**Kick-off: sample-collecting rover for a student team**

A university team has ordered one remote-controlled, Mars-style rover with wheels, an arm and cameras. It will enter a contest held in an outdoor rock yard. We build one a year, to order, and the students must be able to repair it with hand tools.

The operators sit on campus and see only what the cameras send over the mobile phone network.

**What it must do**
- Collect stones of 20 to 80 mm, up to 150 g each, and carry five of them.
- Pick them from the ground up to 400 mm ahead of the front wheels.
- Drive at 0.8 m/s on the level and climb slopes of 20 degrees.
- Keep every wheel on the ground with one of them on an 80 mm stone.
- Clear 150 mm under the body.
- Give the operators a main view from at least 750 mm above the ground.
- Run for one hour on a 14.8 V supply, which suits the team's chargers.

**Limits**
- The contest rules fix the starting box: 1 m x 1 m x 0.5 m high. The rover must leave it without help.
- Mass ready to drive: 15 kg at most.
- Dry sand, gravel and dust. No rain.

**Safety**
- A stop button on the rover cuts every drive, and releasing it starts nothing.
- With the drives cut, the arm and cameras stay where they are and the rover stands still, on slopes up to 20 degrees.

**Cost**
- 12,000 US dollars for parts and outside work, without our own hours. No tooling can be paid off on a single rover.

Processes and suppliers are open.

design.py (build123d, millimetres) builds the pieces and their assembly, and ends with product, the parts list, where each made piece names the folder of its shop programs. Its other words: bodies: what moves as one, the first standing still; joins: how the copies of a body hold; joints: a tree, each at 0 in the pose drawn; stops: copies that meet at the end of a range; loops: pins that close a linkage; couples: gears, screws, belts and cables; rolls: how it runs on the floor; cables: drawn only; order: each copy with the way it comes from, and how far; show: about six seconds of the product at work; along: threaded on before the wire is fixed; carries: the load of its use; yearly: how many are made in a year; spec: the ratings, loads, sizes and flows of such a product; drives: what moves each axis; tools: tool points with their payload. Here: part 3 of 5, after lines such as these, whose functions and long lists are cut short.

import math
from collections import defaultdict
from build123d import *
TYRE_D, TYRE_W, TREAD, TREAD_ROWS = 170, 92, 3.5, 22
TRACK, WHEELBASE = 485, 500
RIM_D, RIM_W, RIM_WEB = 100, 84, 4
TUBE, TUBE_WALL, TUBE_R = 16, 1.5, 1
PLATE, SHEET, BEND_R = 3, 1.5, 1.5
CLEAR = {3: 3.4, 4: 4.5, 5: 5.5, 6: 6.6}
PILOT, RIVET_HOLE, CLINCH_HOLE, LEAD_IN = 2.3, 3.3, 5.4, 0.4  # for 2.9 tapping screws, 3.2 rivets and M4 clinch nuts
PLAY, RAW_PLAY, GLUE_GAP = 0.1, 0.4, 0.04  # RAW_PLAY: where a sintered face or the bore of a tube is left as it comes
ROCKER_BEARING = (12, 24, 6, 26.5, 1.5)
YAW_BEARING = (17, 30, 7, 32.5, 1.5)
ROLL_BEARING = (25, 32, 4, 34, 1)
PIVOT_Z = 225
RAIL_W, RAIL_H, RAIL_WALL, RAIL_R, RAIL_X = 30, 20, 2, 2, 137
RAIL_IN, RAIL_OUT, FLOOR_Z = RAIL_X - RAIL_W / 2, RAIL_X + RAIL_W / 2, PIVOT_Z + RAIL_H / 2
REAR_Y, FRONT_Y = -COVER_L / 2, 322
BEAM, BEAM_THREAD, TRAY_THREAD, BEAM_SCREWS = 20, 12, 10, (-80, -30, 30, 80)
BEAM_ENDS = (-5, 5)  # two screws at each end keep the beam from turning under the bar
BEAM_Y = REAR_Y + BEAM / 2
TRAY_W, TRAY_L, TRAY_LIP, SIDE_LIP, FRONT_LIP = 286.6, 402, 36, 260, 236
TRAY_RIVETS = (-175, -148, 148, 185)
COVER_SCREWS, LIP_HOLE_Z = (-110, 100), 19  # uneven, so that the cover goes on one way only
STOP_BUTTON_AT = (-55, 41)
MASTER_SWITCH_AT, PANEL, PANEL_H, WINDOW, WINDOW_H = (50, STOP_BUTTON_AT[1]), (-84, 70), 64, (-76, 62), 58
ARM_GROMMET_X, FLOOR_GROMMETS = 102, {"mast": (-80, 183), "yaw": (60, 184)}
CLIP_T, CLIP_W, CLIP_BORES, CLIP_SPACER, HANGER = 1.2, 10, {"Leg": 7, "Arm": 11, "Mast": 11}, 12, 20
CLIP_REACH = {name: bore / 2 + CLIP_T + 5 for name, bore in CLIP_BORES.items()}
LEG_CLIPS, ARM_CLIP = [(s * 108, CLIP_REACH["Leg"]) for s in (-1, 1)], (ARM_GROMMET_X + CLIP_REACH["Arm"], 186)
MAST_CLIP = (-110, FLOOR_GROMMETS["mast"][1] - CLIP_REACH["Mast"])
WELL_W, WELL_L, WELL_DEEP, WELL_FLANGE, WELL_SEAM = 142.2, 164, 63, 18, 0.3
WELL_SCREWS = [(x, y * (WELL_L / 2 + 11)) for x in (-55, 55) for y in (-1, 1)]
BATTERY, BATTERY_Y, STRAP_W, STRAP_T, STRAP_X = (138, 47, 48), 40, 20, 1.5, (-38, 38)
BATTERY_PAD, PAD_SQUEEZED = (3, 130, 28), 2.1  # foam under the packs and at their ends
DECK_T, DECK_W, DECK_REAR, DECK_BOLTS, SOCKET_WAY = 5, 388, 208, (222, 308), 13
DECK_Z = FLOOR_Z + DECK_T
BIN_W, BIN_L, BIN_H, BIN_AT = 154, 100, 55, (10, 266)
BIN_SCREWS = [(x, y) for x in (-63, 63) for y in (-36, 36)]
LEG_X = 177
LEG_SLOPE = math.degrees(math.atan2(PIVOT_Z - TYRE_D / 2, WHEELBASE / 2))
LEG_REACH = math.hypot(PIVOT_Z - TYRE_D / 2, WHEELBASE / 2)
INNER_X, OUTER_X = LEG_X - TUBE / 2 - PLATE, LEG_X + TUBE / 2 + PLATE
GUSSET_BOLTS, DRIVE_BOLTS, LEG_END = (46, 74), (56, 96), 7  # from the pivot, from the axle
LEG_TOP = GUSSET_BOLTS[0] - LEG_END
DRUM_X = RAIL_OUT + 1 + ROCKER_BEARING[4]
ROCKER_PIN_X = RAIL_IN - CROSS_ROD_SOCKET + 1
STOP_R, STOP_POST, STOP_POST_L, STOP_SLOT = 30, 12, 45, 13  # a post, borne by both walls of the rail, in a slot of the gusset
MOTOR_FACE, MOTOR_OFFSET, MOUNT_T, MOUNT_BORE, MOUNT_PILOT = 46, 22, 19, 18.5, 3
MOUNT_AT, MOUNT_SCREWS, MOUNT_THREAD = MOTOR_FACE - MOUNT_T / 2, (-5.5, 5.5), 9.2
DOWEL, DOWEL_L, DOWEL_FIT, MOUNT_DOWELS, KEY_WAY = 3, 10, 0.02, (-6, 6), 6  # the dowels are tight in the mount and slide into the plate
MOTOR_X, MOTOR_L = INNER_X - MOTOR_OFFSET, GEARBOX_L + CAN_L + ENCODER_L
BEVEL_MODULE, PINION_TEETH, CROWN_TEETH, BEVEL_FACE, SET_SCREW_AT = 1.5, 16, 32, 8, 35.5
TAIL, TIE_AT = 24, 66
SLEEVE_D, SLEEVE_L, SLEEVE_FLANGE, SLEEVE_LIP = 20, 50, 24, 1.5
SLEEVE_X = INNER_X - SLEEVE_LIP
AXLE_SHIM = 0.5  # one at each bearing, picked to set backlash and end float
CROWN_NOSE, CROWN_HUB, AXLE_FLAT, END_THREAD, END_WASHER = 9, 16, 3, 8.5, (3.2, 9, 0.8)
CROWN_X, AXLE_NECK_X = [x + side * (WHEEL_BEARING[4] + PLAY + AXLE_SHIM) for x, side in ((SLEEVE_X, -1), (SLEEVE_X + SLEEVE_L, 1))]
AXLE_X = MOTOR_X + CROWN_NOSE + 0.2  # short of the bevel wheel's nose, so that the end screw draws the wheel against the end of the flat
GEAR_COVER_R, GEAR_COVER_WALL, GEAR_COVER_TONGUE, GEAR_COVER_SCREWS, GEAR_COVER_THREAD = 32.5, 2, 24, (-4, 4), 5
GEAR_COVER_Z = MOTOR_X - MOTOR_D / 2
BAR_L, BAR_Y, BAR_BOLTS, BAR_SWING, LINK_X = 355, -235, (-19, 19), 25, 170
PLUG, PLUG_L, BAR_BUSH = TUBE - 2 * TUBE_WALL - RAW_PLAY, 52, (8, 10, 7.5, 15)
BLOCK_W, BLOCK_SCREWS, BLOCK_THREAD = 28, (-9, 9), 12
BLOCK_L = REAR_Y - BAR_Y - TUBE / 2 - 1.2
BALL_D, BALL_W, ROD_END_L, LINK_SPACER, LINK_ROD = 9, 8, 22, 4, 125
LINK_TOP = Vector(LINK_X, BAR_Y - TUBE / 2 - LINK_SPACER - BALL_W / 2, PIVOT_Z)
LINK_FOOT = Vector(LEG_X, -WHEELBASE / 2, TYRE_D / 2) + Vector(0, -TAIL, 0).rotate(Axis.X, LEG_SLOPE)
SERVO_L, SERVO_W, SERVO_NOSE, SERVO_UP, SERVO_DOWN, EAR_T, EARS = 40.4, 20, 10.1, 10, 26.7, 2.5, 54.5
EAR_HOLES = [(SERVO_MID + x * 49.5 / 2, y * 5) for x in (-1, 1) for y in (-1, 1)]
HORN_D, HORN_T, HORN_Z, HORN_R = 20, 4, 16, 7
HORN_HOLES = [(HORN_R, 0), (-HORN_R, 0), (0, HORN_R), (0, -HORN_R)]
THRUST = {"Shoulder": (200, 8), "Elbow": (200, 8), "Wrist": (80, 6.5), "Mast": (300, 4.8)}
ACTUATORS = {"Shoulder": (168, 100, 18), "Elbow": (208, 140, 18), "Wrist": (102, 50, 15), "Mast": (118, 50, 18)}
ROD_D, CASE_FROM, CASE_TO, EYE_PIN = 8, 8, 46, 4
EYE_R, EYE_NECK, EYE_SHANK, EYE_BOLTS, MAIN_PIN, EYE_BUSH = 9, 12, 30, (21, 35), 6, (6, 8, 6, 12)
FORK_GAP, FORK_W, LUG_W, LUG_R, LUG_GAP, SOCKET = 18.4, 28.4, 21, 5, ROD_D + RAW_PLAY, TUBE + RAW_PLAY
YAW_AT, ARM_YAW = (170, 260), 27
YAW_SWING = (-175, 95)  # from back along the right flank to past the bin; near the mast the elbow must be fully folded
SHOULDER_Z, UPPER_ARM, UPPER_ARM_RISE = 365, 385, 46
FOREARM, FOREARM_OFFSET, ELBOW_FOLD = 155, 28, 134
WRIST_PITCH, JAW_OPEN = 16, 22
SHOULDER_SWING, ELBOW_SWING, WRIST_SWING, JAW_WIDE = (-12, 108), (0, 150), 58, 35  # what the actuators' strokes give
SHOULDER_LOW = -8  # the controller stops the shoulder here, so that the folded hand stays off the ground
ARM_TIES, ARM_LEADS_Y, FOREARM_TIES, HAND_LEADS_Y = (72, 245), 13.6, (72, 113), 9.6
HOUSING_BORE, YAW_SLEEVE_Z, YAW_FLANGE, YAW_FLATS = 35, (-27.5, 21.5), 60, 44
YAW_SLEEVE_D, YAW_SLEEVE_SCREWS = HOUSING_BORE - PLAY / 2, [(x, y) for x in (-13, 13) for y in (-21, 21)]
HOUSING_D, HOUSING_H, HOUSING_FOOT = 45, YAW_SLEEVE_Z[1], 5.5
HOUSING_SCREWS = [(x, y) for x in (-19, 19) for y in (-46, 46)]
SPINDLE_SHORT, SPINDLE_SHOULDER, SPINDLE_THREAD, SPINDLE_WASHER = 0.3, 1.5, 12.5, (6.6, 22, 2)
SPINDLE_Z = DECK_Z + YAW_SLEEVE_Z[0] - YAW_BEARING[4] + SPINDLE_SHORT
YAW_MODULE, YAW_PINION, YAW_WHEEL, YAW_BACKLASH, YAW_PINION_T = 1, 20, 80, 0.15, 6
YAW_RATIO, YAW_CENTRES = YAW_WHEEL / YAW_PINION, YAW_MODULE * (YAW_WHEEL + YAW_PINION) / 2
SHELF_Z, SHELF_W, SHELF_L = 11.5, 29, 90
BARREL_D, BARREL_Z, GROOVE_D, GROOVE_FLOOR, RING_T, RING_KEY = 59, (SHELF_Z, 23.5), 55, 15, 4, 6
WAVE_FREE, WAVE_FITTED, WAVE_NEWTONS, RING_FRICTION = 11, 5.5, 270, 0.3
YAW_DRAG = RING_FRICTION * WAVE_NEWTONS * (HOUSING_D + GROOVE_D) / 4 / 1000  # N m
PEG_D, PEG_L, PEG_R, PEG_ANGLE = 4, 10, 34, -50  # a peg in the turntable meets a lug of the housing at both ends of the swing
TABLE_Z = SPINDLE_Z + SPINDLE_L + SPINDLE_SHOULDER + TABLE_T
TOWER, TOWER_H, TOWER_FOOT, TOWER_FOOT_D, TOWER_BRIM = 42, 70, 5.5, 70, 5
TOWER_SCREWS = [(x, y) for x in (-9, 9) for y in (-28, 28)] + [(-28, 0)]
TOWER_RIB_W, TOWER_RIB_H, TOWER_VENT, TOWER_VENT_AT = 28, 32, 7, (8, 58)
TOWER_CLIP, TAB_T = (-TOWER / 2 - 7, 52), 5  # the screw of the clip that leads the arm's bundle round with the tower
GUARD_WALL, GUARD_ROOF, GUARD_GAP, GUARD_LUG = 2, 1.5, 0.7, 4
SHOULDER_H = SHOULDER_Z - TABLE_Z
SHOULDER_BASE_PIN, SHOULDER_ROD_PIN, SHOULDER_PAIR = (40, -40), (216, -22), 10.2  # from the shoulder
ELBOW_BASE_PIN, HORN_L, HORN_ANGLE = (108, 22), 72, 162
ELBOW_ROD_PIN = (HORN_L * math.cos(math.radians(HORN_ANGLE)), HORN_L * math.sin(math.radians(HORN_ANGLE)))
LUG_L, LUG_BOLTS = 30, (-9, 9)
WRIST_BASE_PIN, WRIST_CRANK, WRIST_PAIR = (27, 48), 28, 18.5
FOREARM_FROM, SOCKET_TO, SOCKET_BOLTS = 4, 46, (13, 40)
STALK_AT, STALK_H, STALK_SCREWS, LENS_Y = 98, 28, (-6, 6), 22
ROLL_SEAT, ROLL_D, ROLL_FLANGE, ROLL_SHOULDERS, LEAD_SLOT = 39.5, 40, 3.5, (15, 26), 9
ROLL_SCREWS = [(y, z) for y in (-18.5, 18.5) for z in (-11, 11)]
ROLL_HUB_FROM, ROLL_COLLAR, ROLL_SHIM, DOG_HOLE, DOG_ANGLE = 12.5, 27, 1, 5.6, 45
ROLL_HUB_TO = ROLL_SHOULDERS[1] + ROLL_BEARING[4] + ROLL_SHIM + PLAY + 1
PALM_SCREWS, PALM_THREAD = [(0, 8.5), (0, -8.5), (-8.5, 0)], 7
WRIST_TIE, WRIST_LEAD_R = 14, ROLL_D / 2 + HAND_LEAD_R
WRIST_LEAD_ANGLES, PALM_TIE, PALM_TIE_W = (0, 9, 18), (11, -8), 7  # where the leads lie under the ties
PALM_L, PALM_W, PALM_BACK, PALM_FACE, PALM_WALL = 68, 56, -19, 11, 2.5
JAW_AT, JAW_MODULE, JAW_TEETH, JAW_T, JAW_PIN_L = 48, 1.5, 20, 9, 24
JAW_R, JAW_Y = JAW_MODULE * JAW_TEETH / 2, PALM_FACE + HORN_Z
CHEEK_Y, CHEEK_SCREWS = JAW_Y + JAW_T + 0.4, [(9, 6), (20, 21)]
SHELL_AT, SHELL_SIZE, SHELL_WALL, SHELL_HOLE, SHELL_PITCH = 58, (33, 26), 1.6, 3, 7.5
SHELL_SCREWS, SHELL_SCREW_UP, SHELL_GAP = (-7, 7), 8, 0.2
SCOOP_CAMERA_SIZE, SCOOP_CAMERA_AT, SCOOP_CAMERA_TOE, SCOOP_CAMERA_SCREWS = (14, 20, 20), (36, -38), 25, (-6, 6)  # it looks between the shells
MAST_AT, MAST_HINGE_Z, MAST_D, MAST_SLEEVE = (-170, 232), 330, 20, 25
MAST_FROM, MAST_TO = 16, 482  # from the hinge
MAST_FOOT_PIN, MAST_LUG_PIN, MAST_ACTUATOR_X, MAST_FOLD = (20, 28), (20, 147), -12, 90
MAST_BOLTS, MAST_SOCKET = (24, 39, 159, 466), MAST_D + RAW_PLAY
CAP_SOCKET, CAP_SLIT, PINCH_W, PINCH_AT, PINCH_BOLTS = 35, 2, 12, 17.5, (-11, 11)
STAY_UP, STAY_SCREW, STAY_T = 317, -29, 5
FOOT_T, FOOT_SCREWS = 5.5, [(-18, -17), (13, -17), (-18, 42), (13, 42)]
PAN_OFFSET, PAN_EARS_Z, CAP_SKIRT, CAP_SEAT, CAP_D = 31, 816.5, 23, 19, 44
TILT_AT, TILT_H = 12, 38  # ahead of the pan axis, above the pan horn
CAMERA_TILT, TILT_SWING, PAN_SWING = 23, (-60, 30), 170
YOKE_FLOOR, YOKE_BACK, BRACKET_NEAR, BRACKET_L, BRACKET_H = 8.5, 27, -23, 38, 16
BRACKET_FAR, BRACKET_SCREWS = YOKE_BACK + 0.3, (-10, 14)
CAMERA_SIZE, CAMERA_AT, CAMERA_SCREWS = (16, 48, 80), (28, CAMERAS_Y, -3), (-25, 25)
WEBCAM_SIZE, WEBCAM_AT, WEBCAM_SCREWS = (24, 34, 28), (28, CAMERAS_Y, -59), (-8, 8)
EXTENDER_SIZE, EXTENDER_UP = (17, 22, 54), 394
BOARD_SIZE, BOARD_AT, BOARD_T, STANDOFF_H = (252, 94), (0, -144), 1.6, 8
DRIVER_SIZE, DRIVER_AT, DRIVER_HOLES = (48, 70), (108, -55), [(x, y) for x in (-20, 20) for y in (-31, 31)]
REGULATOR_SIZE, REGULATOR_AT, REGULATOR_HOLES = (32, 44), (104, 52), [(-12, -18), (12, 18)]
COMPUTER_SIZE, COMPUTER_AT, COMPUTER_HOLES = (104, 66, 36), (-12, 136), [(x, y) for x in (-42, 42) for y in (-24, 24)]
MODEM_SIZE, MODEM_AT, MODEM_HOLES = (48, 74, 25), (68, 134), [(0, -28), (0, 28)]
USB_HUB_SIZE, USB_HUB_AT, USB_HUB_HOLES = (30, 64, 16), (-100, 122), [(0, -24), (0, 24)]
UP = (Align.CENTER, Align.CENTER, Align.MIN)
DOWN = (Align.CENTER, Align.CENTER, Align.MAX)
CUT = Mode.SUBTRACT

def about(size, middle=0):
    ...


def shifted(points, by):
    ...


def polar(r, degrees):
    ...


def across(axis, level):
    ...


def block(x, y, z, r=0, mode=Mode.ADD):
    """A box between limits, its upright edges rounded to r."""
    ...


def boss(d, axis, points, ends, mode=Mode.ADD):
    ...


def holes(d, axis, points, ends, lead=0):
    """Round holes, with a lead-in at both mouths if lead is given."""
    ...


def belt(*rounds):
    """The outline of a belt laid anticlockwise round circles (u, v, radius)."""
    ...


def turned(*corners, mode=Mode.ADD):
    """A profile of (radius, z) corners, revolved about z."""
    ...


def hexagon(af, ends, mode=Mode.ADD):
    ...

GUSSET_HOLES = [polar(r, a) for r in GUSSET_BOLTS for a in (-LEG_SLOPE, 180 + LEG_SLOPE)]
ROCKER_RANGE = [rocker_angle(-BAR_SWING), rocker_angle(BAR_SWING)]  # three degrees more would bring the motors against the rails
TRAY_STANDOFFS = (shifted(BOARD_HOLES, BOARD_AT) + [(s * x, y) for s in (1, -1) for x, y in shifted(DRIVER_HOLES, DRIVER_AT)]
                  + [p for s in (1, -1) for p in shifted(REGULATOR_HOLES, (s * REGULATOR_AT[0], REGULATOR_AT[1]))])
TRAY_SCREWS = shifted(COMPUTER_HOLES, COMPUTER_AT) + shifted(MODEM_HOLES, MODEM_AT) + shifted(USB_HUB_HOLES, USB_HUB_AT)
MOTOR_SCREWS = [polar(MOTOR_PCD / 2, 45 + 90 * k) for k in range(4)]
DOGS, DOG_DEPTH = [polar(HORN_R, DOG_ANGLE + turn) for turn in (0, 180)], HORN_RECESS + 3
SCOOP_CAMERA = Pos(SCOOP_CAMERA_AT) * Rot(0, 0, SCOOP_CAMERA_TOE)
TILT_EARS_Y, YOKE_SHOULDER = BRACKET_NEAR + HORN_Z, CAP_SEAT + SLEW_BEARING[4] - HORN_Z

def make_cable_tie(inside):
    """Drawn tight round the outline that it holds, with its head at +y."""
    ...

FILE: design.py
def make_p_clip(name):
    """Shut, with its screw on z. The bundle runs along x, on the side of -y."""
    bore, middle = CLIP_BORES[name], (-CLIP_REACH[name], CLIP_T + CLIP_BORES[name] / 2)
    with BuildPart() as clip:
        block(about(CLIP_W), (middle[0], 5), (0, 2 * CLIP_T))
        boss(bore + 2 * CLIP_T, "X", [middle], about(CLIP_W))
        holes(bore, "X", [middle], about(CLIP_W))
        holes(CLEAR[4], "Z", [(0, 0)], (0, 2 * CLIP_T))
    return clip.part


def make_mast_tie():
    r, (wide, deep, _) = MAST_D / 2, EXTENDER_SIZE
    return make_cable_tie(belt((0, 0, r), (-r - 4, deep / 2 - 4, 4), (4 - r - wide, deep / 2 - 4, 4), (4 - r - wide, 4 - deep / 2, 4), (-r - 4, 4 - deep / 2, 4)))


# Standard parts

CAP_HEADS = {3: (5.5, 3, 2.5), 4: (7, 4, 3), 6: (10, 6, 5)}  # head, height, key
BUTTON_HEADS = {3: (5.7, 1.65, 2), 4: (7.6, 2.2, 2.5), 5: (9.5, 2.75, 3)}
NUTS = {3: (5.5, 2.4, 4), 4: (7, 3.2, 5), 5: (8, 4.7, 6.2), 8: (13, 6.8, 9.2)}  # across flats, hexagon, height with the insert


def make_cap_screw(m, length):
    head, height, key = CAP_HEADS[m]
    with BuildPart() as screw:
        turned((0, -length), (0.38 * m, -length), (m / 2, 0.12 * m - length), (m / 2, 0), (head / 2, 0), (head / 2, 0.9 * height), (head / 2 - 0.1 * height, height), (0, height))
        hexagon(key, (0.45 * height, height), CUT)
    return screw.part


def make_button_screw(m, length):
    head, height, key = BUTTON_HEADS[m]
    with BuildPart() as screw:
        turned((0, -length), (0.38 * m, -length), (m / 2, 0.12 * m - length), (m / 2, 0), (head / 2, 0), (head / 2, 0.15 * height), (0.42 * head, 0.55 * height), (0.22 * head, height), (0, height))
        hexagon(key, (0.35 * height, height), CUT)
    return screw.part


def make_tapping_screw():
    with BuildPart() as screw:
        turned((0, -9.5), (0.3, -9.5), (1.45, -7.2), (1.45, 0), (2.75, 0), (2.75, 1.4), (1.8, 2.4), (0, 2.4))
        for size in ((3, 0.7), (0.7, 3)):
            block(about(size[0]), about(size[1]), (1, 2.4), mode=CUT)
    return screw.part


def make_set_screw():
    with BuildPart() as screw:
        Cylinder(2.5, 5, align=DOWN)
        hexagon(2.5, (-2, 0), CUT)
    return screw.part


def make_shoulder_screw():
    with BuildPart() as screw:
        turned((0, -11), (3, -11), (3, -2.6), (2.3, -2.6), (2.3, 0), (3.75, 0), (3.98, 0.25), (3.98, 20), (6.5, 20), (6.5, 25), (6, 25.5), (0, 25.5))
        hexagon(4, (22.2, 25.5), CUT)
    return screw.part


def make_lock_nut(m):
    af, flats, height = NUTS[m]
    with BuildPart() as nut:
        hexagon(af, (0, flats))
        turned((0, flats), (0.47 * af, flats), (0.4 * af, height), (0, height))
        holes(m, "Z", [(0, 0)], (0, height))
    return nut.part


def make_sleeve(bore, outside, length):
    """A washer, shim, spacer, stop post or clinch standoff; or the wave spring as fitted"""
    with BuildPart() as sleeve:
        Cylinder(outside / 2, length, align=UP)
        holes(bore, "Z", [(0, 0)], (0, length))
    return sleeve.part


def make_clinch_nut():
    with BuildPart() as nut:
        turned((2, -0.9), (2.7, -0.9), (2.7, 0), (3.95, 0), (3.95, 2), (2, 2))
    return nut.part


def make_round_bar(d, ends, lead=LEAD_IN):
    """A dowel, a grooved pin or a threaded rod; grooves and thread are left plain"""
    with BuildPart() as bar:
        boss(d, "Z", [(0, 0)], ends)
        chamfer(bar.edges().filter_by(GeomType.CIRCLE), lead)
    return bar.part


def make_blind_rivet(grip):
    """A 3.2 mm rivet with a dome head, as set, with the stub of its mandrel."""
    with BuildPart() as rivet:
        turned((0, 0.4), (1, 0.4), (1, 1.3), (2.2, 1.05), (3.35, 0.45), (3.35, 0), (1.6, 0), (1.6, -grip), (2.3, -grip), (2.3, -grip - 1.3), (1.7, -grip - 3.2), (0, -grip - 3.2))
    return rivet.part


E_CLIPS = {4: (3.2, 7, 0.6), 6: (5, 11, 0.7)}  # DIN 6799 for each pin: groove, outside, thickness
PINS = {"Main pin": (MAIN_PIN, 29), "Short pin": (EYE_PIN, 21.5), "Middle pin": (EYE_PIN, 29), "Long pin": (EYE_PIN, 45.5), "Pair pin": (EYE_PIN, 36.5)}  # diameter and grip


def make_clevis_pin(d, grip):
    """Its head bears on z = 0; the groove for its clip begins at the end of the grip."""
    r, (groove, _, thick) = d / 2 - 0.02, E_CLIPS[d]
    far = -grip - thick - 0.05
    with BuildPart() as pin:
        turned((0, 1.5), (r + 1.2, 1.5), (r + 1.5, 1.2), (r + 1.5, 0), (r, 0), (r, -grip), (groove / 2, -grip), (groove / 2, far), (r, far), (r, far - 1), (r - 0.4, far - 1.4), (0, far - 1.4))
    return pin.part


def make_e_clip(d):
    groove, outside, thick = E_CLIPS[d]
    with BuildPart() as clip:
        Cylinder(outside / 2, thick, align=UP)
        holes(groove, "Z", [(0, 0)], (0, thick))
        block((0, outside), about(0.85 * groove), (0, thick), mode=CUT)
    return clip.part


# Where each copy goes, which body it belongs to, and in what order it is fitted
# Screws in tapped metal, the set screws and the rocker pins take medium thread locker; every through bolt has a lock nut.
# Eyes, lugs and sockets are bonded to the tubes of arm and mast with epoxy, which fills their play; the M3 bolts place them and back the bond up.

PLACES, BODIES, JOINS = defaultdict(list), defaultdict(list, frame=[]), []
JOINTS, LOOPS, COUPLES, STOPS, DRIVES, WHEELS = [], [], [], [], [], []
WORLD, X, Y, Z = Location(), (1, 0, 0), (0, 1, 0), (0, 0, 1)
BACK, LEFT, BELOW = (0, -1, 0), (-1, 0, 0), (0, 0, -1)
SIDES = {"left": -1, "right": 1}


def point(frame, p=(0, 0, 0)):
    return list((frame * Pos(p)).position)


def heading(frame, way):
    return list(((frame * Pos(way)).position - frame.position).normalized())


def facing(frame, axis, points, level, outward=1):
    """Places on a face across the frame's axis, each with its z pointing out of that face."""
    flip = outward * (-1 if axis == "Y" else 1) < 0
    return [frame * across(axis, level).location * Pos(u, v) * Rot(180 if flip else 0, 0, 0) for u, v in points]


def seat(origin, x_way, z_way):
    return Plane(origin, x_way, z_way).location


def copies(name, piece):
    return [place * piece for place in PLACES[name]]


def joint(name, kind, on, moves, frame, axis, span=None, **words):
    JOINTS.append({"name": name, "type": kind, "on": on, "moves": moves, "at": point(frame), "axis": heading(frame, axis), **({"range": list(span)} if span else {}), **words})


def drive(name, by, rated, peak, speed):
    DRIVES.append({"joint": name, "by": by, "rated": rated, "peak": peak, "speed": speed})


def linear_drive(name, by, kind, count, base, pin, angle):
    """Rates a joint by its actuators' lever at this angle, the one at which weight asks most of them. Both pins are measured from the joint."""
    base, pin = Vector(base), Vector(pin).rotate(Axis.Z, angle)
    lever, (newtons, speed) = base.cross(pin).length / (pin - base).length, THRUST[kind]
    peak = count * newtons * lever / 1000
    span = next(j["range"] for j in JOINTS if j["name"] == name)
    drive(name, by, round(peak / 2, 2), round(peak, 2), round((span[1] - span[0]) * speed / ACTUATORS[kind][1]))  # of a pair, "by" names one

class Bench:
    """The steps in which one group of pieces is put together. A way is where a piece comes from, in its own frame."""

    def __init__(self, name):
        self.name, self.steps = name, []

    def unit(self, parts, way=Z, travel=40, **words):
        names = []
        for name, body, place in parts:
            PLACES[name].append(place)
            names.append(f"{name}-{len(PLACES[name])}")
            BODIES[body].append(names[-1])
        self.steps.append({"put": names, **(words if "in_place" in words else {"from": heading(parts[0][2], way), "travel": travel, **words})})
        return names

    def put(self, name, body, places, way=Z, travel=40, join=None, **words):
        names = self.unit([(name, body, place) for place in (places if isinstance(places, list) else [places])], way, travel, **words)
        JOINS.extend([copy, *join] for copy in names if join)
        return names[0]

    def take(self, group, way, travel):
        self.steps += [{"group": group.name, "steps": group.steps}, {"put": ["@" + group.name], "from": list(way), "travel": travel}]

    def screws(self, kind, m, length, body, places):
        return self.put(f"{kind} screw M{m}x{length}", body, places, travel=length + 2)

    def bolts(self, kind, m, length, body, places, grip, travel=None):
        first = self.screws(kind, m, length, body, places)
        self.put(f"Lock nut M{m}", body, [place * Pos(0, 0, -grip) * Rot(180, 0, 0) for place in places], travel=travel or length - grip + 1)
        return first

    def tapping_screws(self, body, places):
        self.put("Tapping screw", body, places, travel=11)

    def rivets(self, length, places):
        self.put(f"Rivet {length}", "frame", places, travel=12)

    def bearing(self, kind, housing, outer_body, inner_body, place):
        rings = self.unit([(f"{kind} bearing outer ring", outer_body, place), (f"{kind} bearing inner ring", inner_body, place)], travel=10)
        JOINS.append([rings[0], housing, "press"])

    def bushes(self, name, body, frame, axis, eye):
        for side in (1, -1):
            self.put(name, body, facing(frame, axis, [(0, 0)], side * TUBE / 2, side), travel=10, join=(eye, "press"))

    def pin(self, name, body, frame, axis="Y", side=1):
        d, grip = PINS[name]
        head = facing(frame, axis, [(0, 0)], side * grip / 2, side)[0]
        pin = self.put(name, body, head, travel=grip + 4)
        self.put(f"Clip for {d} mm pin", body, head * Pos(0, 0, -grip - E_CLIPS[d][2] - 0.025), LEFT, 8, join=(pin, "snap"))

    def servo(self, body, moves, case, output, way=Z, travel=45, kind="Servo"):
        """Case and horn each have their frame; the case's origin is under its ears."""
        return self.unit([(f"{kind} case", body, case), (f"{kind} output", moves, output)], way, travel)

    def clip(self, name, place, spacer, screw):
        """A P-clip on a spacer that stands at this place of the tray."""
        self.put(f"Spacer {spacer}", "frame", place)
        self.put(f"{name} clip", "frame", place * Pos(0, 0, spacer))
        self.screws("Button", 4, screw, "frame", place * Pos(0, 0, spacer + 2 * CLIP_T))

    def tie(self, name, body, place, held):
        self.put(name, body, place, join=(held, "tie"), in_place="tied")


def fit_actuator(bench, kind, name, base_body, base, rod_body, tip, bulge, way):
    """A linear actuator between two pins, each given as a frame whose y is the pin. Its motor lies toward bulge, and it is fitted from way."""
    along = tip.position - base.position
    pin = Vector(heading(base, Y))
    frame = seat(base.position, along, along.cross(pin) * math.copysign(1, along.cross(pin).dot(Vector(bulge))))
    shut, stroke, _ = ACTUATORS[kind]
    case, rod = f"{name} case", f"{name} rod"
    parts = bench.unit([(f"{kind} actuator motor", case, frame), (f"{kind} actuator tube", case, frame), (f"{kind} actuator rod", rod, frame * Pos(along.length, 0, 0))], **{"from": way, "travel": 40})
    joint(f"{name} swing", "hinge", base_body, case, base, Y)
    joint(f"{name} stroke", "slide", case, rod, frame, X, (shut - along.length, shut + stroke - along.length))
    LOOPS.append({"between": [rod, rod_body], "at": point(tip), "axis": heading(tip, Y)})
    LEADS[name] = frame
    return [parts[0], parts[2]]


SERVO_TORQUE, LIGHT_SERVO_TORQUE = (1.1, 3.2), (0.35, 0.94)  # N m, lasting and stalled; the controller sets their speeds
LEADS = {}
ROVER = Bench("rover")
BAR = Pos(0, BAR_Y, PIVOT_Z)


def build_frame():
    ROVER.put("Rear beam", "frame", Pos(0, BEAM_Y, PIVOT_Z))
    ROVER.put("Bar block", "frame", facing(WORLD, "Y", [(0, PIVOT_Z)], REAR_Y, -1))
    ROVER.screws("Cap", 4, 30, "frame", facing(WORLD, "Y", [(x, PIVOT_Z) for x in BLOCK_SCREWS], BEAM_Y + BEAM / 2))
    for name, side in (("Left rail", -1), ("Right rail", 1)):
        ROVER.put(name, "frame", Pos(side * RAIL_X, 0, PIVOT_Z), (side, 0, 0))
        ROVER.put("Rail plug", "frame", facing(WORLD, "X", [(BEAM_Y, PIVOT_Z)], side * (RAIL_IN + RAIL_WALL), side), LEFT, 25)
        ROVER.screws("Cap", 4, 40, "frame", facing(WORLD, "X", [(BEAM_Y + y, PIVOT_Z) for y in BEAM_ENDS], side * RAIL_OUT, side))
    ROVER.put("Cross rod", "frame", facing(WORLD, "X", [(0, PIVOT_Z)], 0), Y)


def build_link(side_name, side, rocker):
    """Two rod ends on a threaded rod. The upper ball is bolted to the bar, the lower one between the drive plates."""
    name, link = f"{side_name} link", Bench(f"{side_name} link")
    top, foot = [Vector(side * p.X, p.Y, p.Z) for p in (LINK_TOP, LINK_FOOT)]
    middle = seat((top + foot) / 2, (top - foot).cross(Vector(Y)), top - foot)
    link.put("Link rod", name, middle * Pos(0, 0, LINK_ROD / 2))
    for at, other, bolt, body, axis in ((top, foot, Y, "bar", "Y"), (foot, top, X, rocker, "X")):
        end = seat(at, Vector(bolt).cross(at - other), at - other)
        link.put("Jam nut", name, end * Pos(0, 0, -ROD_END_L - 2), travel=12)
        link.unit([("Rod end", name, end), ("Rod end ball", body, facing(Pos(at), axis, [(0, 0)], 0)[0])], travel=10)
    joint(name, "ball", "bar", name, Pos(top), top - foot, (-18, 18))
    LOOPS.append({"type": "ball", "between": [name, rocker], "at": list(foot)})
    return link


def build_axle(corner, rocker, wheel, frame):
    """The sleeve with both bearings and the axle. The plates go on afterwards, over the hexagon."""
    hub, level = Bench(f"{corner} axle"), lambda z, outward=1: facing(frame, "Z", [(0, 0)], z, outward)[0]
    sleeve = hub.put("Axle sleeve", rocker, level(SLEEVE_X))
    for place in (level(SLEEVE_X, -1), level(SLEEVE_X + SLEEVE_L)):
        hub.bearing("Wheel", sleeve, rocker, wheel, place)
    hub.put("Axle shim", wheel, level(AXLE_NECK_X - AXLE_SHIM), travel=10)
    hub.put("Axle", wheel, level(AXLE_X), travel=70)
    return hub, sleeve


def build_motor(rocker, rotor, frame):
    """The gearmotor on its mount."""
    unit, mount = Bench(rotor), frame * seat((MOTOR_FACE - MOUNT_T, 0, MOTOR_X), Z, X)
    motor, cone = frame * seat((MOTOR_FACE, 0, MOTOR_X), Y, LEFT), frame * seat((0, 0, MOTOR_X), Y, X)
    housing = unit.put("Motor mount", rocker, mount)
    unit.put("Dowel", rocker, facing(mount, "X", [(0, MOUNT_T / 2 + u) for u in MOUNT_DOWELS], MOTOR_OFFSET + PLATE - DOWEL_L), travel=10, join=(housing, "press"))
    unit.bearing("Pinion", housing, rocker, rotor, mount * Rot(180, 0, 0))
    _, can, shaft = unit.unit([("Gearbox", rocker, motor), ("Motor", rocker, motor), ("Motor shaft", rotor, motor)], BELOW, 35)
    unit.screws("Button", 3, 25, rocker, facing(motor, "Z", MOTOR_SCREWS, MOUNT_T))
    pinion = unit.put("Bevel pinion", rotor, cone, BELOW, 20)
    unit.put("Set screw", rotor, facing(cone, "X", [(0, SET_SCREW_AT)], 8), travel=16)
    joint(rotor, "hinge", rocker, rotor, cone, Z)
    return unit, motor, can, shaft, pinion


def build_drive(side_name, side, end_name, end):
    """One leg with its motor, bevel pair and axle. In its frame x runs from the axle up the leg, and z outward from the rover's middle."""
    corner = f"{side_name} {end_name}"
    rocker, wheel, rotor = f"{side_name} rocker", f"{corner} wheel", f"{corner} motor"
    axle_at = Vector(0, end * WHEELBASE / 2, TYRE_D / 2)
    frame, leg = seat(axle_at, Vector(0, 0, PIVOT_Z) - axle_at, (side, 0, 0)), Bench(f"{corner} leg")
    level = lambda z: frame * Pos(0, 0, z)
    hub, sleeve = build_axle(corner, rocker, wheel, frame)
    leg.take(hub, (-side, 0, 0), 40)
    leg.put("Drive plate", rocker, level(INNER_X), travel=100, join=(sleeve, "glue"))  # retaining compound
    leg.put("Leg", rocker, frame * Pos(LEG_REACH - LEG_TOP, 0, LEG_X) * Rot(0, 0, 180))
    leg.put("Drive plate", rocker, level(OUTER_X - PLATE), travel=80, join=(sleeve, "glue"))
    leg.bolts("Button", 5, 30, rocker, facing(frame, "Z", [(s, 0) for s in DRIVE_BOLTS], INNER_X, -1), OUTER_X - INNER_X)
    tail = frame * Pos(-TAIL, 0, LEG_X)
    if end < 0:
        leg.take(build_link(side_name, side, rocker), heading(frame, LEFT), 40)
        leg.put("Spacer 4", rocker, [tail * Pos(0, 0, z) for z in (-TUBE / 2, BALL_W / 2)], LEFT, 20)
    else:
        leg.put("Spacer 16", rocker, tail * Pos(0, 0, -TUBE / 2), LEFT, 20)
    leg.put("Gear backplate", rocker, level(INNER_X - SHEET), BELOW, 20)
    leg.bolts("Button", 4, 30, rocker, facing(frame, "Z", [(-TAIL, 0)], INNER_X - SHEET, -1), OUTER_X - INNER_X + SHEET)
    leg.put("Axle shim", wheel, level(CROWN_X), BELOW, 15)
    crown = leg.put("Bevel wheel", wheel, level(MOTOR_X), BELOW, 15)
    leg.put("End washer", wheel, facing(frame, "Z", [(0, 0)], MOTOR_X + CROWN_NOSE, -1), travel=10)
    leg.screws("Button", 3, 8, wheel, facing(frame, "Z", [(0, 0)], MOTOR_X + CROWN_NOSE - END_WASHER[2], -1))
    unit, motor, can, shaft, pinion = build_motor(rocker, rotor, frame)
    leg.take(unit, (-side, 0, 0), 40)
    for v in MOUNT_SCREWS:
        leg.put("Spacer 16", rocker, frame * Pos(MOUNT_AT, v, LEG_X - TUBE / 2), (0, math.copysign(1, v), 0), 20)
    leg.screws("Button", 4, 30, rocker, facing(frame, "Z", [(MOUNT_AT, v) for v in MOUNT_SCREWS], OUTER_X))
    leg.tie("Motor tie", rocker, motor * Pos(0, 0, -TIE_AT), can)
    leg.put("Gear cover", rocker, level(GEAR_COVER_Z), BELOW, 50)
    leg.screws("Button", 3, 6, rocker, facing(frame, "Z", [(MOUNT_AT + u, 0) for u in GEAR_COVER_SCREWS], GEAR_COVER_Z - GEAR_COVER_WALL, -1))
    joint(wheel, "hinge", rocker, wheel, Pos(point(level(TRACK / 2))), X)
    COUPLES.append({"follows": rotor, "drive": wheel, "ratio": -side * CROWN_TEETH / PINION_TEETH, "between": [pinion, crown]})
    drive(wheel, [can, shaft], 1.6, 5, 660)
    LEADS[corner] = frame
    return leg, wheel, level(TRACK / 2)


def build_rocker(side_name, side):
    name = f"{side_name} rocker"
    rocker, pivot = Bench(name), Pos(0, 0, PIVOT_Z)
    at = lambda x, outward=1, y=0: facing(pivot, "X", [(y, 0)], side * x, side * outward)
    gusset = lambda x: facing(pivot, "X", [(0, 0)], side * x - PLATE / 2)
    hub = rocker.put("Rocker hub", name, at(DRUM_X))
    inner = rocker.put("Rocker gusset", name, gusset(INNER_X + PLATE / 2), (0, 0, side), join=(hub, "glue"))  # retaining compound
    wheels = []
    for end_name, end in (("rear", -1), ("front", 1)):
        leg, wheel, place = build_drive(side_name, side, end_name, end)
        rocker.take(leg, (0, end * math.cos(math.radians(LEG_SLOPE)), -math.sin(math.radians(LEG_SLOPE))), 60)
        wheels.append((wheel, place))
    rocker.put("Rocker gusset", name, gusset(OUTER_X - PLATE / 2), (0, 0, side), join=(hub, "glue"))
    rocker.bolts("Button", 4, 30, name, facing(pivot, "X", GUSSET_HOLES, side * INNER_X, -side), OUTER_X - INNER_X)
    rocker.bearing("Rocker", hub, name, "frame", at(DRUM_X, -1)[0])
    rocker.put("Rocker spacer", "frame", at(DRUM_X + ROCKER_BEARING[2] - ROCKER_BEARING[4]))
    rocker.bearing("Rocker", hub, name, "frame", at(OUTER_X)[0])
    stop = ROVER.put("Stop post", "frame", at(RAIL_IN + RAIL_WALL, y=STOP_R))
    ROVER.screws("Cap", 6, 12, "frame", at(RAIL_IN, -1, STOP_R))
    ROVER.put("Rail bush", "frame", at(RAIL_IN + RAIL_WALL))
    ROVER.take(rocker, (side, 0, 0), 120)
    ROVER.put("Rocker pin", "frame", at(ROCKER_PIN_X), travel=95)
    top = Pos(side * LINK_X, 0, PIVOT_Z)
    ROVER.put("Bar spacer", "bar", facing(top, "Y", [(0, 0)], BAR_Y - TUBE / 2 + TUBE_WALL), (side, 0, 0), 20)
    ROVER.put("Spacer 4", "bar", facing(top, "Y", [(0, 0)], BAR_Y - TUBE / 2, -1), Y, 20)
    ROVER.bolts("Button", 4, 35, "bar", facing(top, "Y", [(0, 0)], LINK_TOP.Y - BALL_W / 2, -1), BALL_W + LINK_SPACER + TUBE)
    for wheel, place in wheels:
        WHEELS.append([wheel, ROVER.unit([(part, wheel, place) for part in ("Tyre", "Tyre foam", "Rim")], travel=100)[0]])
        ROVER.put("Washer M8", wheel, place * Pos(0, 0, RIM_WEB), travel=60)
        ROVER.put("Lock nut M8", wheel, place * Pos(0, 0, RIM_WEB + 1.6), travel=60)
    joint(name, "hinge", "frame", name, Pos(side * LEG_X, 0, PIVOT_Z), X, ROCKER_RANGE, holds_by="load", lifted=True)  # it is uneven ground that holds and moves the rockers and the bar
    STOPS.extend({"joint": name, "at": angle, "between": [inner, stop]} for angle in ROCKER_RANGE)


def build_bar():
    bar, rear = Bench("differential bar"), lambda points, y: facing(BAR, "Y", points, y, -1)
    bar.put("Differential bar", "bar", BAR)
    plug = bar.put("Bar plug", "bar", facing(BAR, "Y", [(0, 0)], TUBE_WALL - TUBE / 2), X, BAR_L / 2 + PLUG_L)
    bar.bushes("Bar bush", "bar", BAR, "Y", plug)
    bar.put("Washer M4", "bar", rear([(x, 0) for x in BAR_BOLTS], -TUBE / 2))
    bar.screws("Button", 4, 12, "bar", rear([(x, 0) for x in BAR_BOLTS], -TUBE / 2 - 0.8))
    ROVER.take(bar, BACK, 40)
    shoulder = REAR_Y - BLOCK_L - BAR_Y
    ROVER.put("Washer M8", "frame", rear([(0, 0)], shoulder - 20 + 1.6))
    ROVER.put("Shoulder screw", "frame", rear([(0, 0)], shoulder))
    joint("differential", "hinge", "frame", "bar", BAR, Y, (-BAR_SWING, BAR_SWING), holds_by="load", lifted=True)


def build_tray():
    tray, floor = Bench("tray"), Pos(0, 0, FLOOR_Z)
    on_top = lambda points, up=SHEET: facing(floor, "Z", points, up)
    sheet = tray.put("Tray", "frame", floor)
    tray.put("Clinch standoff", "frame", on_top(TRAY_STANDOFFS, 0), BELOW, 10, join=(sheet, "press"))
    for side in SIDES.values():
        tray.put("Clinch nut", "frame", facing(floor, "X", [(y, LIP_HOLE_Z) for y in COVER_SCREWS], side * (TRAY_W / 2 - SHEET), -side), travel=5, join=(sheet, "press"))
        tray.put("Grommet", "frame", facing(floor, "X", [(0, LIP_HOLE_Z)], side * TRAY_W / 2, side), travel=8, join=(sheet, "snap"))
    tray.put("Grommet", "frame", facing(floor, "Y", [(ARM_GROMMET_X, LIP_HOLE_Z)], TRAY_L / 2), travel=8, join=(sheet, "snap"))
    tray.put("Grommet", "frame", on_top(FLOOR_GROMMETS.values()), travel=8, join=(sheet, "snap"))
    for places in (facing(floor, "Z", [*LEG_CLIPS, ARM_CLIP], 0, -1), on_top([MAST_CLIP, *WELL_SCREWS])):
        tray.put("Clinch nut", "frame", places, travel=5, join=(sheet, "press"))
    ROVER.take(tray, Z, 40)
    ROVER.rivets(8, on_top([(s * RAIL_X, y) for s in (1, -1) for y in TRAY_RIVETS]))
    ROVER.screws("Button", 4, 10, "frame", on_top([(x, BEAM_Y) for x in BEAM_SCREWS]))
    well = floor * Pos(0, 0, -WELL_DEEP)
    lined = Bench("battery well")
    walls = lined.put("Battery well", "frame", well)
    for turn in (0, 180):
        lined.put("Battery pad", "frame", well * Rot(0, 0, turn) * Pos(WELL_W / 2, 0, 5), LEFT, 10, join=(walls, "glue"))
    for y in (-BATTERY_Y, BATTERY_Y):
        lined.put("Battery pad", "frame", well * seat((0, y - BATTERY_PAD[2] / 2, SHEET), BELOW, Y), LEFT, 10, join=(walls, "glue"))
    for y in (-BATTERY_Y, BATTERY_Y):
        pack = lined.put("Battery", "frame", well * Pos(0, y, SHEET + PAD_SQUEEZED), travel=70)
        lined.put("Battery strap", "frame", [well * Pos(x, y, 0) for x in STRAP_X], join=(pack, "tie"), in_place="threaded")
    ROVER.put("Control board", "frame", on_top([BOARD_AT], STANDOFF_H))
    ROVER.put("Motor driver", "frame", on_top([(s * DRIVER_AT[0], DRIVER_AT[1]) for s in SIDES.values()], STANDOFF_H))
    for name, side in (("5 V regulator", -1), ("6 V regulator", 1)):
        ROVER.put(name, "frame", on_top([(side * REGULATOR_AT[0], REGULATOR_AT[1])], STANDOFF_H))
    ROVER.screws("Button", 3, 6, "frame", on_top(TRAY_STANDOFFS, STANDOFF_H + BOARD_T))
    for name, at in (("Computer", COMPUTER_AT), ("Modem", MODEM_AT), ("USB hub", USB_HUB_AT)):
        ROVER.put(name, "frame", on_top([at]))
    ROVER.screws("Button", 3, 6, "frame", facing(floor, "Z", TRAY_SCREWS, 0, -1))
    ROVER.take(lined, BELOW, 80)
    ROVER.screws("Button", 4, 8, "frame", facing(floor, "Z", WELL_SCREWS, -SHEET, -1))
    for place in on_top(LEG_CLIPS):
        ROVER.clip("Leg", place, CLIP_SPACER, 20)
    ROVER.clip("Arm", on_top([ARM_CLIP])[0] * Rot(0, 0, -90), CLIP_SPACER, 20)
    ROVER.clip("Mast", facing(floor, "Z", [MAST_CLIP], 0, -1)[0], HANGER, 30)


def build_deck():
    deck, top = Bench("deck"), lambda at, up=0: Pos(*at, DECK_Z + up)
    deck.put("Deck", "frame", Pos(0, 0, FLOOR_Z))
    build_turret(deck)
    ROVER.take(deck, Z, 60)
    ROVER.bolts("Button", 4, 16, "frame", [top((s * RAIL_X, y)) for s in (1, -1) for y in DECK_BOLTS], DECK_T + RAIL_WALL, travel=RAIL_H + 5)
    ROVER.put("Sample bin", "frame", top(BIN_AT))
    ROVER.screws("Button", 4, 6, "frame", [top(at, SHEET) for at in shifted(BIN_SCREWS, BIN_AT)])


STOP_BUTTON, MASTER_SWITCH = [seat((-TRAY_W / 2 + inside, y, FLOOR_Z + z), Z, LEFT) for (y, z), inside in ((STOP_BUTTON_AT, 0), (MASTER_SWITCH_AT, SHEET))]


def build_switches():
    button = ROVER.unit([("Stop button body", "frame", STOP_BUTTON), ("Stop button head", "stop button", STOP_BUTTON)])
    ROVER.put("Stop button nut", "frame", STOP_BUTTON * Pos(0, 0, 2 - SHEET), BELOW)
    ROVER.put("Stop button contacts", "frame", STOP_BUTTON, BELOW)
    switch = ROVER.unit([("Master switch", "frame", MASTER_SWITCH), ("Master switch lever", "switch lever", MASTER_SWITCH)], BELOW)
    ROVER.put("Switch nut", "frame", MASTER_SWITCH * Pos(0, 0, SHEET))
    joint("stop button", "slide", "frame", "stop button", STOP_BUTTON * Pos(0, 0, 39), BELOW, (0, 5), holds_by=button)
    joint("master switch", "hinge", "frame", "switch lever", MASTER_SWITCH * Pos(0, 0, 7.8), Y, (0, 20), holds_by=switch)


TURRET = Pos(*YAW_AT, 0) * Rot(0, 0, 90 + ARM_YAW)
TOWER_CLIP_AT = TURRET * seat((-TAB_T / 2, TOWER_CLIP[0], TABLE_Z + TOWER_CLIP[1]), Z, LEFT)
SHOULDER = TURRET * Pos(0, 0, SHOULDER_Z) * Rot(0, -UPPER_ARM_RISE, 0)
ELBOW = SHOULDER * Pos(UPPER_ARM, 0, 0) * Rot(0, ELBOW_FOLD, 0)
FORE = ELBOW * Pos(0, 0, FOREARM_OFFSET)
WRIST = FORE * Pos(FOREARM, 0, 0) * Rot(0, -WRIST_PITCH, 0)
PALM = WRIST * Pos(ROLL_SEAT + ROLL_HUB_TO, 0, 0)
YAW_SERVO = Pos(YAW_AT[0], YAW_AT[1] - YAW_CENTRES, DECK_Z + SHELF_Z) * Rot(0, 0, 90)
ROLL_SERVO = WRIST * seat((ROLL_SEAT, 0, 0), BELOW, X)
SCOOP_SERVO = PALM * seat((JAW_AT, PALM_FACE, -JAW_R), X, Y)


def in_plane(frame, at, y=0):
    return frame * Pos(at[0], y, at[1])


def fit_eye(bench, body, frame, tube):
    eye = bench.put("Tube eye", body, frame, LEFT, join=(tube, "glue"))
    bench.bolts("Button", 3, 20, body, facing(frame, "Z", [(x, 0) for x in EYE_BOLTS], TUBE / 2), TUBE)
    bench.bushes("Eye bush", body, frame, "Y", eye)


def build_turret(deck):
    """It is built on the deck before that goes on the frame, so that the spindle's end screw is reached from below."""
    base, spindle = Pos(*YAW_AT, DECK_Z), TURRET * Pos(0, 0, SPINDLE_Z)
    slew, case = Bench("yaw bearing"), Bench("yaw case")
    low, top = [facing(base, "Z", [(0, 0)], level, outward)[0] for level, outward in zip(YAW_SLEEVE_Z, (-1, 1))]
    sleeve = slew.put("Yaw sleeve", "frame", base)
    slew.bearing("Yaw", sleeve, "frame", "turret", low)
    slew.put("Yaw spacer", "turret", base * Pos(0, 0, YAW_SLEEVE_Z[0] + YAW_BEARING[2] - YAW_BEARING[4]), travel=50)
    slew.bearing("Yaw", sleeve, "frame", "turret", top)
    deck.take(slew, Z, 40)
    deck.screws("Button", 4, 10, "frame", facing(base, "Z", YAW_SLEEVE_SCREWS, HOUSING_FOOT))
    housing = case.put("Yaw housing", "frame", base)
    servo = case.servo("frame", "yaw pinion", YAW_SERVO, YAW_SERVO * Rot(0, 0, 180 / YAW_PINION - YAW_RATIO * (ARM_YAW - 180)), kind="Yaw servo")
    case.tapping_screws("frame", facing(YAW_SERVO, "Z", EAR_HOLES, EAR_T))
    deck.take(case, Z, 45)
    deck.put("Wave spring", "frame", base * Pos(0, 0, GROOVE_FLOOR))
    ring = deck.put("Friction ring", "frame", base * Pos(0, 0, GROOVE_FLOOR + WAVE_FITTED))
    wheel = Bench("turntable")
    table = wheel.put("Turntable", "turret", spindle)
    peg = wheel.put(f"Grooved pin {PEG_D}x{PEG_L}", "turret", TURRET * Pos(*polar(PEG_R, PEG_ANGLE), TABLE_Z - PEG_L), travel=12, join=(table, "press"))
    deck.take(wheel, Z, 65)
    end = facing(spindle, "Z", [(0, 0)], -SPINDLE_SHORT, -1)[0]
    deck.put("Spindle washer", "turret", end, travel=10)
    deck.screws("Cap", 6, 12, "turret", end * Pos(0, 0, SPINDLE_WASHER[2]))
    deck.put("Yaw guard", "frame", base)
    deck.screws("Button", 4, 20, "frame", facing(base, "Z", HOUSING_SCREWS, SHELF_Z + GUARD_LUG))
    deck.put("Shoulder tower", "turret", TURRET * Pos(0, 0, TABLE_Z))
    for screws, travel in ((TOWER_SCREWS[:-1], SHOULDER_H + 20), (TOWER_SCREWS[-1:], TOWER_RIB_H + 5)):
        deck.put("Button screw M4x10", "turret", facing(TURRET, "Z", screws, TABLE_Z + TOWER_FOOT), travel=travel)
    deck.put("Arm clip", "turret", TOWER_CLIP_AT)
    deck.bolts("Button", 4, 16, "turret", [TOWER_CLIP_AT * Pos(0, 0, 2 * CLIP_T)], 2 * CLIP_T + TAB_T)
    ends = [angle - ARM_YAW for angle in YAW_SWING]
    joint("arm yaw", "hinge", "frame", "turret", spindle, Z, ends, holds_by=[ring, table])
    joint("yaw pinion", "hinge", "frame", "yaw pinion", YAW_SERVO, Z)
    STOPS.extend({"joint": "arm yaw", "at": angle, "between": [peg, housing]} for angle in ends)
    COUPLES.append({"follows": "yaw pinion", "drive": "arm yaw", "ratio": -YAW_RATIO, "between": [servo[1], table]})
    drive("arm yaw", servo, *[round(0.95 * YAW_RATIO * torque - YAW_DRAG, 1) for torque in SERVO_TORQUE], 45)  # what the mesh and the friction ring leave


def build_hand():
    hand = Bench("hand")
    hand.put("Wrist housing", "wrist", WRIST)
    roll = hand.servo("wrist", "palm", ROLL_SERVO, ROLL_SERVO * Rot(0, 0, DOG_ANGLE))
    hand.tapping_screws("wrist", facing(ROLL_SERVO, "Z", EAR_HOLES[:2], EAR_T))
    hand.screws("Cap", 3, 4, "palm", facing(ROLL_SERVO, "Z", DOGS, HORN_Z))
    spindle = Bench("roll bearing")
    near, far = [facing(ROLL_SERVO, "Z", [(0, 0)], level, outward)[0] for level, outward in zip(ROLL_SHOULDERS, (-1, 1))]
    rings = lambda place, way: spindle.unit([("Roll bearing outer ring", "wrist", place), ("Roll bearing inner ring", "palm", place)], way, 20)
    hub = spindle.put("Roll hub", "palm", ROLL_SERVO * Pos(0, 0, ROLL_HUB_FROM))
    first = rings(near, BELOW)
    housing = spindle.put("Roll housing", "wrist", ROLL_SERVO)
    for outer, inner in (first, rings(far, Z)):
        JOINS.extend([[outer, housing, "press"], [inner, hub, "press"]])
    spindle.put("Roll shim", "palm", ROLL_SERVO * Pos(0, 0, ROLL_SHOULDERS[1] + ROLL_BEARING[4] + PLAY))  # picked for 0.1 of end float
    palm = spindle.put("Palm", "palm", PALM, X)
    spindle.screws("Button", 3, 10, "palm", facing(PALM, "X", PALM_SCREWS, 4))
    hand.take(spindle, heading(WRIST, X), 40)
    hand.tapping_screws("wrist", facing(WRIST, "X", ROLL_SCREWS, ROLL_SEAT - ROLL_FLANGE, -1))
    hand.tie("Wrist tie", "wrist", ROLL_SERVO * Pos(0, 0, WRIST_TIE) * Rot(180, 0, 0), housing)
    hand.tie("Palm tie", "palm", PALM * seat((*PALM_TIE, -PALM_W / 2), BACK, X), palm)
    hand.put("Scoop camera", "palm", PALM * SCOOP_CAMERA, BACK)
    hand.screws("Button", 3, 8, "palm", facing(PALM * SCOOP_CAMERA, "X", [(0, z) for z in SCOOP_CAMERA_SCREWS], -PLATE, -1))
    jaws = {out: PALM * Pos(JAW_AT, JAW_Y, out * JAW_R) * Rot(0, -out * JAW_OPEN, 0) for out in (-1, 1)}
    scoop = hand.servo("palm", "driven jaw", SCOOP_SERVO, jaws[-1] * seat((0, -HORN_Z, 0), X, Y), kind="Light servo")
    hand.tapping_screws("palm", facing(SCOOP_SERVO, "Z", EAR_HOLES, EAR_T))
    hand.put("Grooved pin 4x24", "palm", facing(PALM, "Y", [(JAW_AT, JAW_R)], CHEEK_Y + PLATE - JAW_PIN_L), join=(palm, "press"))
    carriers = {}
    for out, name, body in ((-1, "Driven jaw", "driven jaw"), (1, "Idle jaw", "idle jaw")):
        half, shell = Bench(body), jaws[out] * Pos(SHELL_AT, -JAW_Y, out * (SHELL_GAP - JAW_R)) * Rot(0, 90 - 90 * out, 0)
        carriers[out] = half.put(name, body, jaws[out])
        half.put("Scoop shell", body, shell, BACK)
        half.tapping_screws(body, facing(shell, "Y", [(x, SHELL_SCREW_UP) for x in SHELL_SCREWS], JAW_Y + 3.5))
        hand.take(half, heading(PALM, Y), 80)
    hand.screws("Button", 3, 8, "driven jaw", facing(jaws[-1], "Y", HORN_HOLES, 4))
    hand.put("Palm cheek", "palm", PALM * across("Y", CHEEK_Y + PLATE).location, BELOW)
    hand.tapping_screws("palm", facing(PALM, "Y", CHEEK_SCREWS, CHEEK_Y + PLATE))
    joint("wrist roll", "hinge", "wrist", "palm", PALM, X, (-135, 135))
    joint("scoop", "hinge", "palm", "driven jaw", jaws[-1], Y, (-JAW_OPEN, JAW_WIDE - JAW_OPEN))
    joint("idle jaw", "hinge", "palm", "idle jaw", jaws[1], Y)
    COUPLES.append({"follows": "idle jaw", "drive": "scoop", "ratio": -1, "between": [carriers[1], carriers[-1]]})
    drive("wrist roll", roll, *SERVO_TORQUE, 90)
    drive("scoop", scoop, *LIGHT_SERVO_TORQUE, 60)
    return hand


def build_forearm():
    fore = Bench("forearm")
    tube = fore.put("Forearm", "forearm", FORE)
    fit_eye(fore, "forearm", FORE * Pos(FOREARM, 0, 0) * Rot(0, 0, 180), tube)
    fore.put("Elbow housing", "forearm", ELBOW, LEFT, 50, join=(tube, "glue"))
    fore.bolts("Button", 3, 25, "forearm", facing(FORE, "Z", [(x, 0) for x in SOCKET_BOLTS], -LUG_W / 2, -1), LUG_W)
    stalk = FORE * Pos(STALK_AT, 0, TUBE / 2)
    fore.put("Camera stalk", "forearm", stalk)
    fore.put("Arm camera", "forearm", stalk * Pos(0, 0, STALK_H))
    fore.screws("Cap", 3, 50, "forearm", facing(stalk, "Z", [(x, 0) for x in STALK_SCREWS], -TUBE, -1))
    fore.take(build_hand(), heading(FORE, X), 40)
    fore.pin("Main pin", "wrist", WRIST)
    for name, side in SIDES.items():
        y = -side * WRIST_PAIR
        by = fit_actuator(fore, "Wrist", f"{name} wrist actuator", "forearm", in_plane(ELBOW, WRIST_BASE_PIN, y), "wrist", in_plane(WRIST, (0, WRIST_CRANK), y), heading(FORE, Z), heading(FORE, (0, -side, 0)))
    fore.pin("Long pin", "forearm", in_plane(ELBOW, WRIST_BASE_PIN))
    fore.pin("Long pin", "wrist", in_plane(WRIST, (0, WRIST_CRANK)))
    for x in FOREARM_TIES:
        fore.tie("Forearm tie", "forearm", FORE * seat((x, 0, 0), BELOW, X), tube)
    joint("wrist pitch", "hinge", "forearm", "wrist", WRIST, BACK, (-WRIST_SWING - WRIST_PITCH, WRIST_SWING - WRIST_PITCH))
    linear_drive("wrist pitch", by, "Wrist", 2, Vector(WRIST_BASE_PIN) - Vector(FOREARM, FOREARM_OFFSET), (0, WRIST_CRANK), WRIST_SWING)
    return fore

def build_arm():
    arm = Bench("upper arm")
    tube = arm.put("Upper arm", "upper arm", SHOULDER)
    fit_eye(arm, "upper arm", SHOULDER, tube)
    fit_eye(arm, "upper arm", SHOULDER * Pos(UPPER_ARM, 0, 0) * Rot(0, 0, 180), tube)
    for name, lug in (("Shoulder lug", SHOULDER * Pos(SHOULDER_ROD_PIN[0], 0, 0) * Rot(180, 0, 0)), ("Elbow lug", SHOULDER * Pos(ELBOW_BASE_PIN[0], 0, 0))):
        arm.put(name, "upper arm", lug, join=(tube, "glue"))
        arm.bolts("Button", 3, 25, "upper arm", facing(lug, "Y", [(x, 0) for x in LUG_BOLTS], LUG_W / 2), LUG_W)
    ROVER.take(arm, heading(SHOULDER, X), 60)
    ROVER.pin("Main pin", "turret", SHOULDER)
    base = in_plane(TURRET * Pos(0, 0, SHOULDER_Z), SHOULDER_BASE_PIN)
    for name, side in SIDES.items():
        y = -side * SHOULDER_PAIR
        shoulder = fit_actuator(ROVER, "Shoulder", f"{name} shoulder actuator", "turret", base * Pos(0, y, 0), "upper arm", in_plane(SHOULDER, SHOULDER_ROD_PIN, y), heading(SHOULDER, BELOW), heading(SHOULDER, BELOW))
    ROVER.pin("Pair pin", "turret", base)
    ROVER.pin("Pair pin", "upper arm", in_plane(SHOULDER, SHOULDER_ROD_PIN))
    ROVER.take(build_forearm(), heading(SHOULDER, X), 60)
    ROVER.pin("Main pin", "forearm", ELBOW)
    elbow = fit_actuator(ROVER, "Elbow", "elbow actuator", "upper arm", in_plane(SHOULDER, ELBOW_BASE_PIN), "forearm", in_plane(ELBOW, ELBOW_ROD_PIN), heading(SHOULDER, Z), heading(SHOULDER, Z))
    ROVER.pin("Short pin", "upper arm", in_plane(SHOULDER, ELBOW_BASE_PIN))
    ROVER.pin("Middle pin", "forearm", in_plane(ELBOW, ELBOW_ROD_PIN))
    for x in ARM_TIES:
        ROVER.tie("Arm tie", "upper arm", SHOULDER * seat((x, 0, 0), Z, X), tube)
    joint("shoulder", "hinge", "turret", "upper arm", SHOULDER, BACK, [angle - UPPER_ARM_RISE for angle in (SHOULDER_LOW, SHOULDER_SWING[1])])
    joint("elbow", "hinge", "upper arm", "forearm", ELBOW, BACK, [ELBOW_FOLD - angle for angle in ELBOW_SWING[::-1]])
    linear_drive("shoulder", shoulder, "Shoulder", 2, SHOULDER_BASE_PIN, SHOULDER_ROD_PIN, SHOULDER_SWING[0])
    linear_drive("elbow", elbow, "Elbow", 1, Vector(ELBOW_BASE_PIN) - Vector(UPPER_ARM, 0), ELBOW_ROD_PIN, ELBOW_SWING[0])


MAST = Pos(*MAST_AT, MAST_HINGE_Z)
CAP = Pos(MAST_AT[0] - PAN_OFFSET, MAST_AT[1], PAN_EARS_Z)
PAN = CAP * Pos(0, 0, HORN_Z)
TILT = PAN * Pos(TILT_AT, 0, TILT_H) * Rot(0, -CAMERA_TILT, 0)
TILT_SERVO = PAN * seat((TILT_AT, TILT_EARS_Y, TILT_H), X, BACK)


def build_head():
    head = Bench("head")
    cap = head.put("Mast cap", "mast", CAP)
    pan = head.servo("mast", "pan", CAP, CAP, BELOW, kind="Light servo")
    head.tapping_screws("mast", facing(CAP, "Z", EAR_HOLES, 0, -1))
    head.bearing("Slewing", cap, "mast", "pan", CAP * Pos(0, 0, CAP_SEAT))
    yoke = head.put("Pan yoke", "pan", PAN)
    head.screws("Cap", 3, 12, "pan", facing(PAN, "Z", HORN_HOLES[:2], YOKE_FLOOR))
    tilt = head.servo("pan", "tilt", TILT_SERVO, TILT * seat((0, TILT_EARS_Y, 0), X, BACK), kind="Light servo")
    head.tapping_screws("pan", facing(TILT_SERVO, "Z", EAR_HOLES, EAR_T))
    cameras = Bench("cameras")
    cameras.put("Camera carrier", "tilt", TILT)
    cameras.put("Network camera", "tilt", TILT * Pos(CAMERA_AT), X)
    cameras.put("Webcam", "tilt", TILT * Pos(WEBCAM_AT), X)
    screws = [(CAMERA_AT[1], CAMERA_AT[2] + z) for z in CAMERA_SCREWS] + [(WEBCAM_AT[1] + y, WEBCAM_AT[2]) for y in WEBCAM_SCREWS]
    cameras.screws("Button", 3, 8, "tilt", facing(TILT, "X", screws, CAMERA_AT[0] - 4, -1))
    cameras.put("Tilt bracket", "tilt", TILT, LEFT)
    cameras.bolts("Button", 3, 10, "tilt", facing(TILT, "X", [(y, 0) for y in BRACKET_SCREWS], BRACKET_L + SHEET + 4), SHEET + 4)
    cameras.put("Network plug", "tilt", NETWORK_PLUG, join=("Network camera-1", "snap"))
    head.take(cameras, heading(TILT, X), 60)
    head.screws("Button", 3, 5, "tilt", facing(TILT, "Y", HORN_HOLES[:2], BRACKET_NEAR - SHEET, -1))
    head.put("Grooved pin 4x10", "pan", facing(PAN, "Y", [(TILT_AT, TILT_H)], TILT_EARS_Y + SERVO_DOWN + 0.5), travel=12, join=(yoke, "press"))
    joint("pan", "hinge", "mast", "pan", PAN, Z, (90 - PAN_SWING, 90 + PAN_SWING))
    joint("tilt", "hinge", "pan", "tilt", TILT, BACK, [angle - CAMERA_TILT for angle in TILT_SWING])
    drive("pan", pan, *LIGHT_SERVO_TORQUE, 60)
    drive("tilt", tilt, *LIGHT_SERVO_TORQUE, 60)
    return head, cap


NETWORK_PLUG = TILT * Pos(CAMERA_AT) * Pos(CAMERA_SIZE[0] / 2, 0, CAMERA_SIZE[2] / 2)
STAY = MAST * Pos(0, 0, STAY_UP)
EXTENDER = MAST * Pos(-(MAST_D + EXTENDER_SIZE[0]) / 2, 0, EXTENDER_UP)


def build_mast():
    foot, mast = Pos(*MAST_AT, DECK_Z), Bench("mast")
    rest = ROVER.put("Mast foot", "frame", foot)
    ROVER.screws("Button", 4, 10, "frame", facing(foot, "Z", FOOT_SCREWS, FOOT_T))
    tube = mast.put("Mast tube", "mast", MAST)
    mast.put("Mast lug", "mast", MAST * Pos(0, 0, MAST_BOLTS[2]), BELOW, MAST_BOLTS[2], join=(tube, "glue"))
    knuckle = mast.put("Mast knuckle", "mast", MAST, BELOW, join=(tube, "glue"))
    mast.bolts("Button", 3, 30, "mast", facing(MAST, "X", [(0, z) for z in MAST_BOLTS[:3]], -MAST_SLEEVE / 2, -1), MAST_SLEEVE)
    mast.bushes("Eye bush", "mast", MAST, "X", knuckle)
    mast.put("Cable stay", "mast", STAY, travel=MAST_TO - STAY_UP + 10)
    mast.bolts("Button", 3, 30, "mast", facing(STAY, "Y", [(0, 0)], -MAST_SLEEVE / 2, -1), MAST_SLEEVE)
    clip = STAY * seat((STAY_SCREW, 0, 0), BELOW, BACK)
    mast.put("Mast clip", "mast", clip)
    mast.bolts("Button", 4, 16, "mast", [clip * Pos(0, 0, 2 * CLIP_T)], 2 * CLIP_T + STAY_T)
    head, cap = build_head()
    mast.take(head, Z, 50)
    mast.bolts("Button", 3, 30, "mast", facing(MAST, "Y", [(0, MAST_BOLTS[3])], -MAST_SLEEVE / 2, -1), MAST_SLEEVE)
    mast.bolts("Button", 3, 20, "mast", facing(MAST, "Y", [(PINCH_AT, MAST_BOLTS[3] + z) for z in PINCH_BOLTS], -PINCH_W / 2, -1), PINCH_W)
    JOINS.append([cap, tube, "clamp"])
    extender = mast.put("USB extender", "mast", EXTENDER, LEFT)
    mast.tie("Mast tie", "mast", MAST * Pos(0, 0, EXTENDER_UP), tube)
    JOINS.append(["Mast tie-1", extender, "tie"])
    ROVER.take(mast, Z, 60)
    ROVER.pin("Main pin", "frame", MAST, "X", -1)
    low, high = [MAST * seat((MAST_ACTUATOR_X, *pin), Y, Z) for pin in (MAST_FOOT_PIN, MAST_LUG_PIN)]
    by = fit_actuator(ROVER, "Mast", "mast actuator", "mast", high, "frame", low, Y, list(Y))
    ROVER.pin("Short pin", "frame", low * Rot(0, 180, 0))
    ROVER.pin("Short pin", "mast", high * Rot(0, 180, 0))
    joint("mast fold", "hinge", "frame", "mast", MAST, X, (0, MAST_FOLD))
    STOPS.extend({"joint": "mast fold", "at": angle, "between": [copy, rest]} for angle, copy in ((0, knuckle), (MAST_FOLD, tube)))
    linear_drive("mast fold", by, "Mast", 1, MAST_FOOT_PIN, MAST_LUG_PIN, MAST_FOLD)
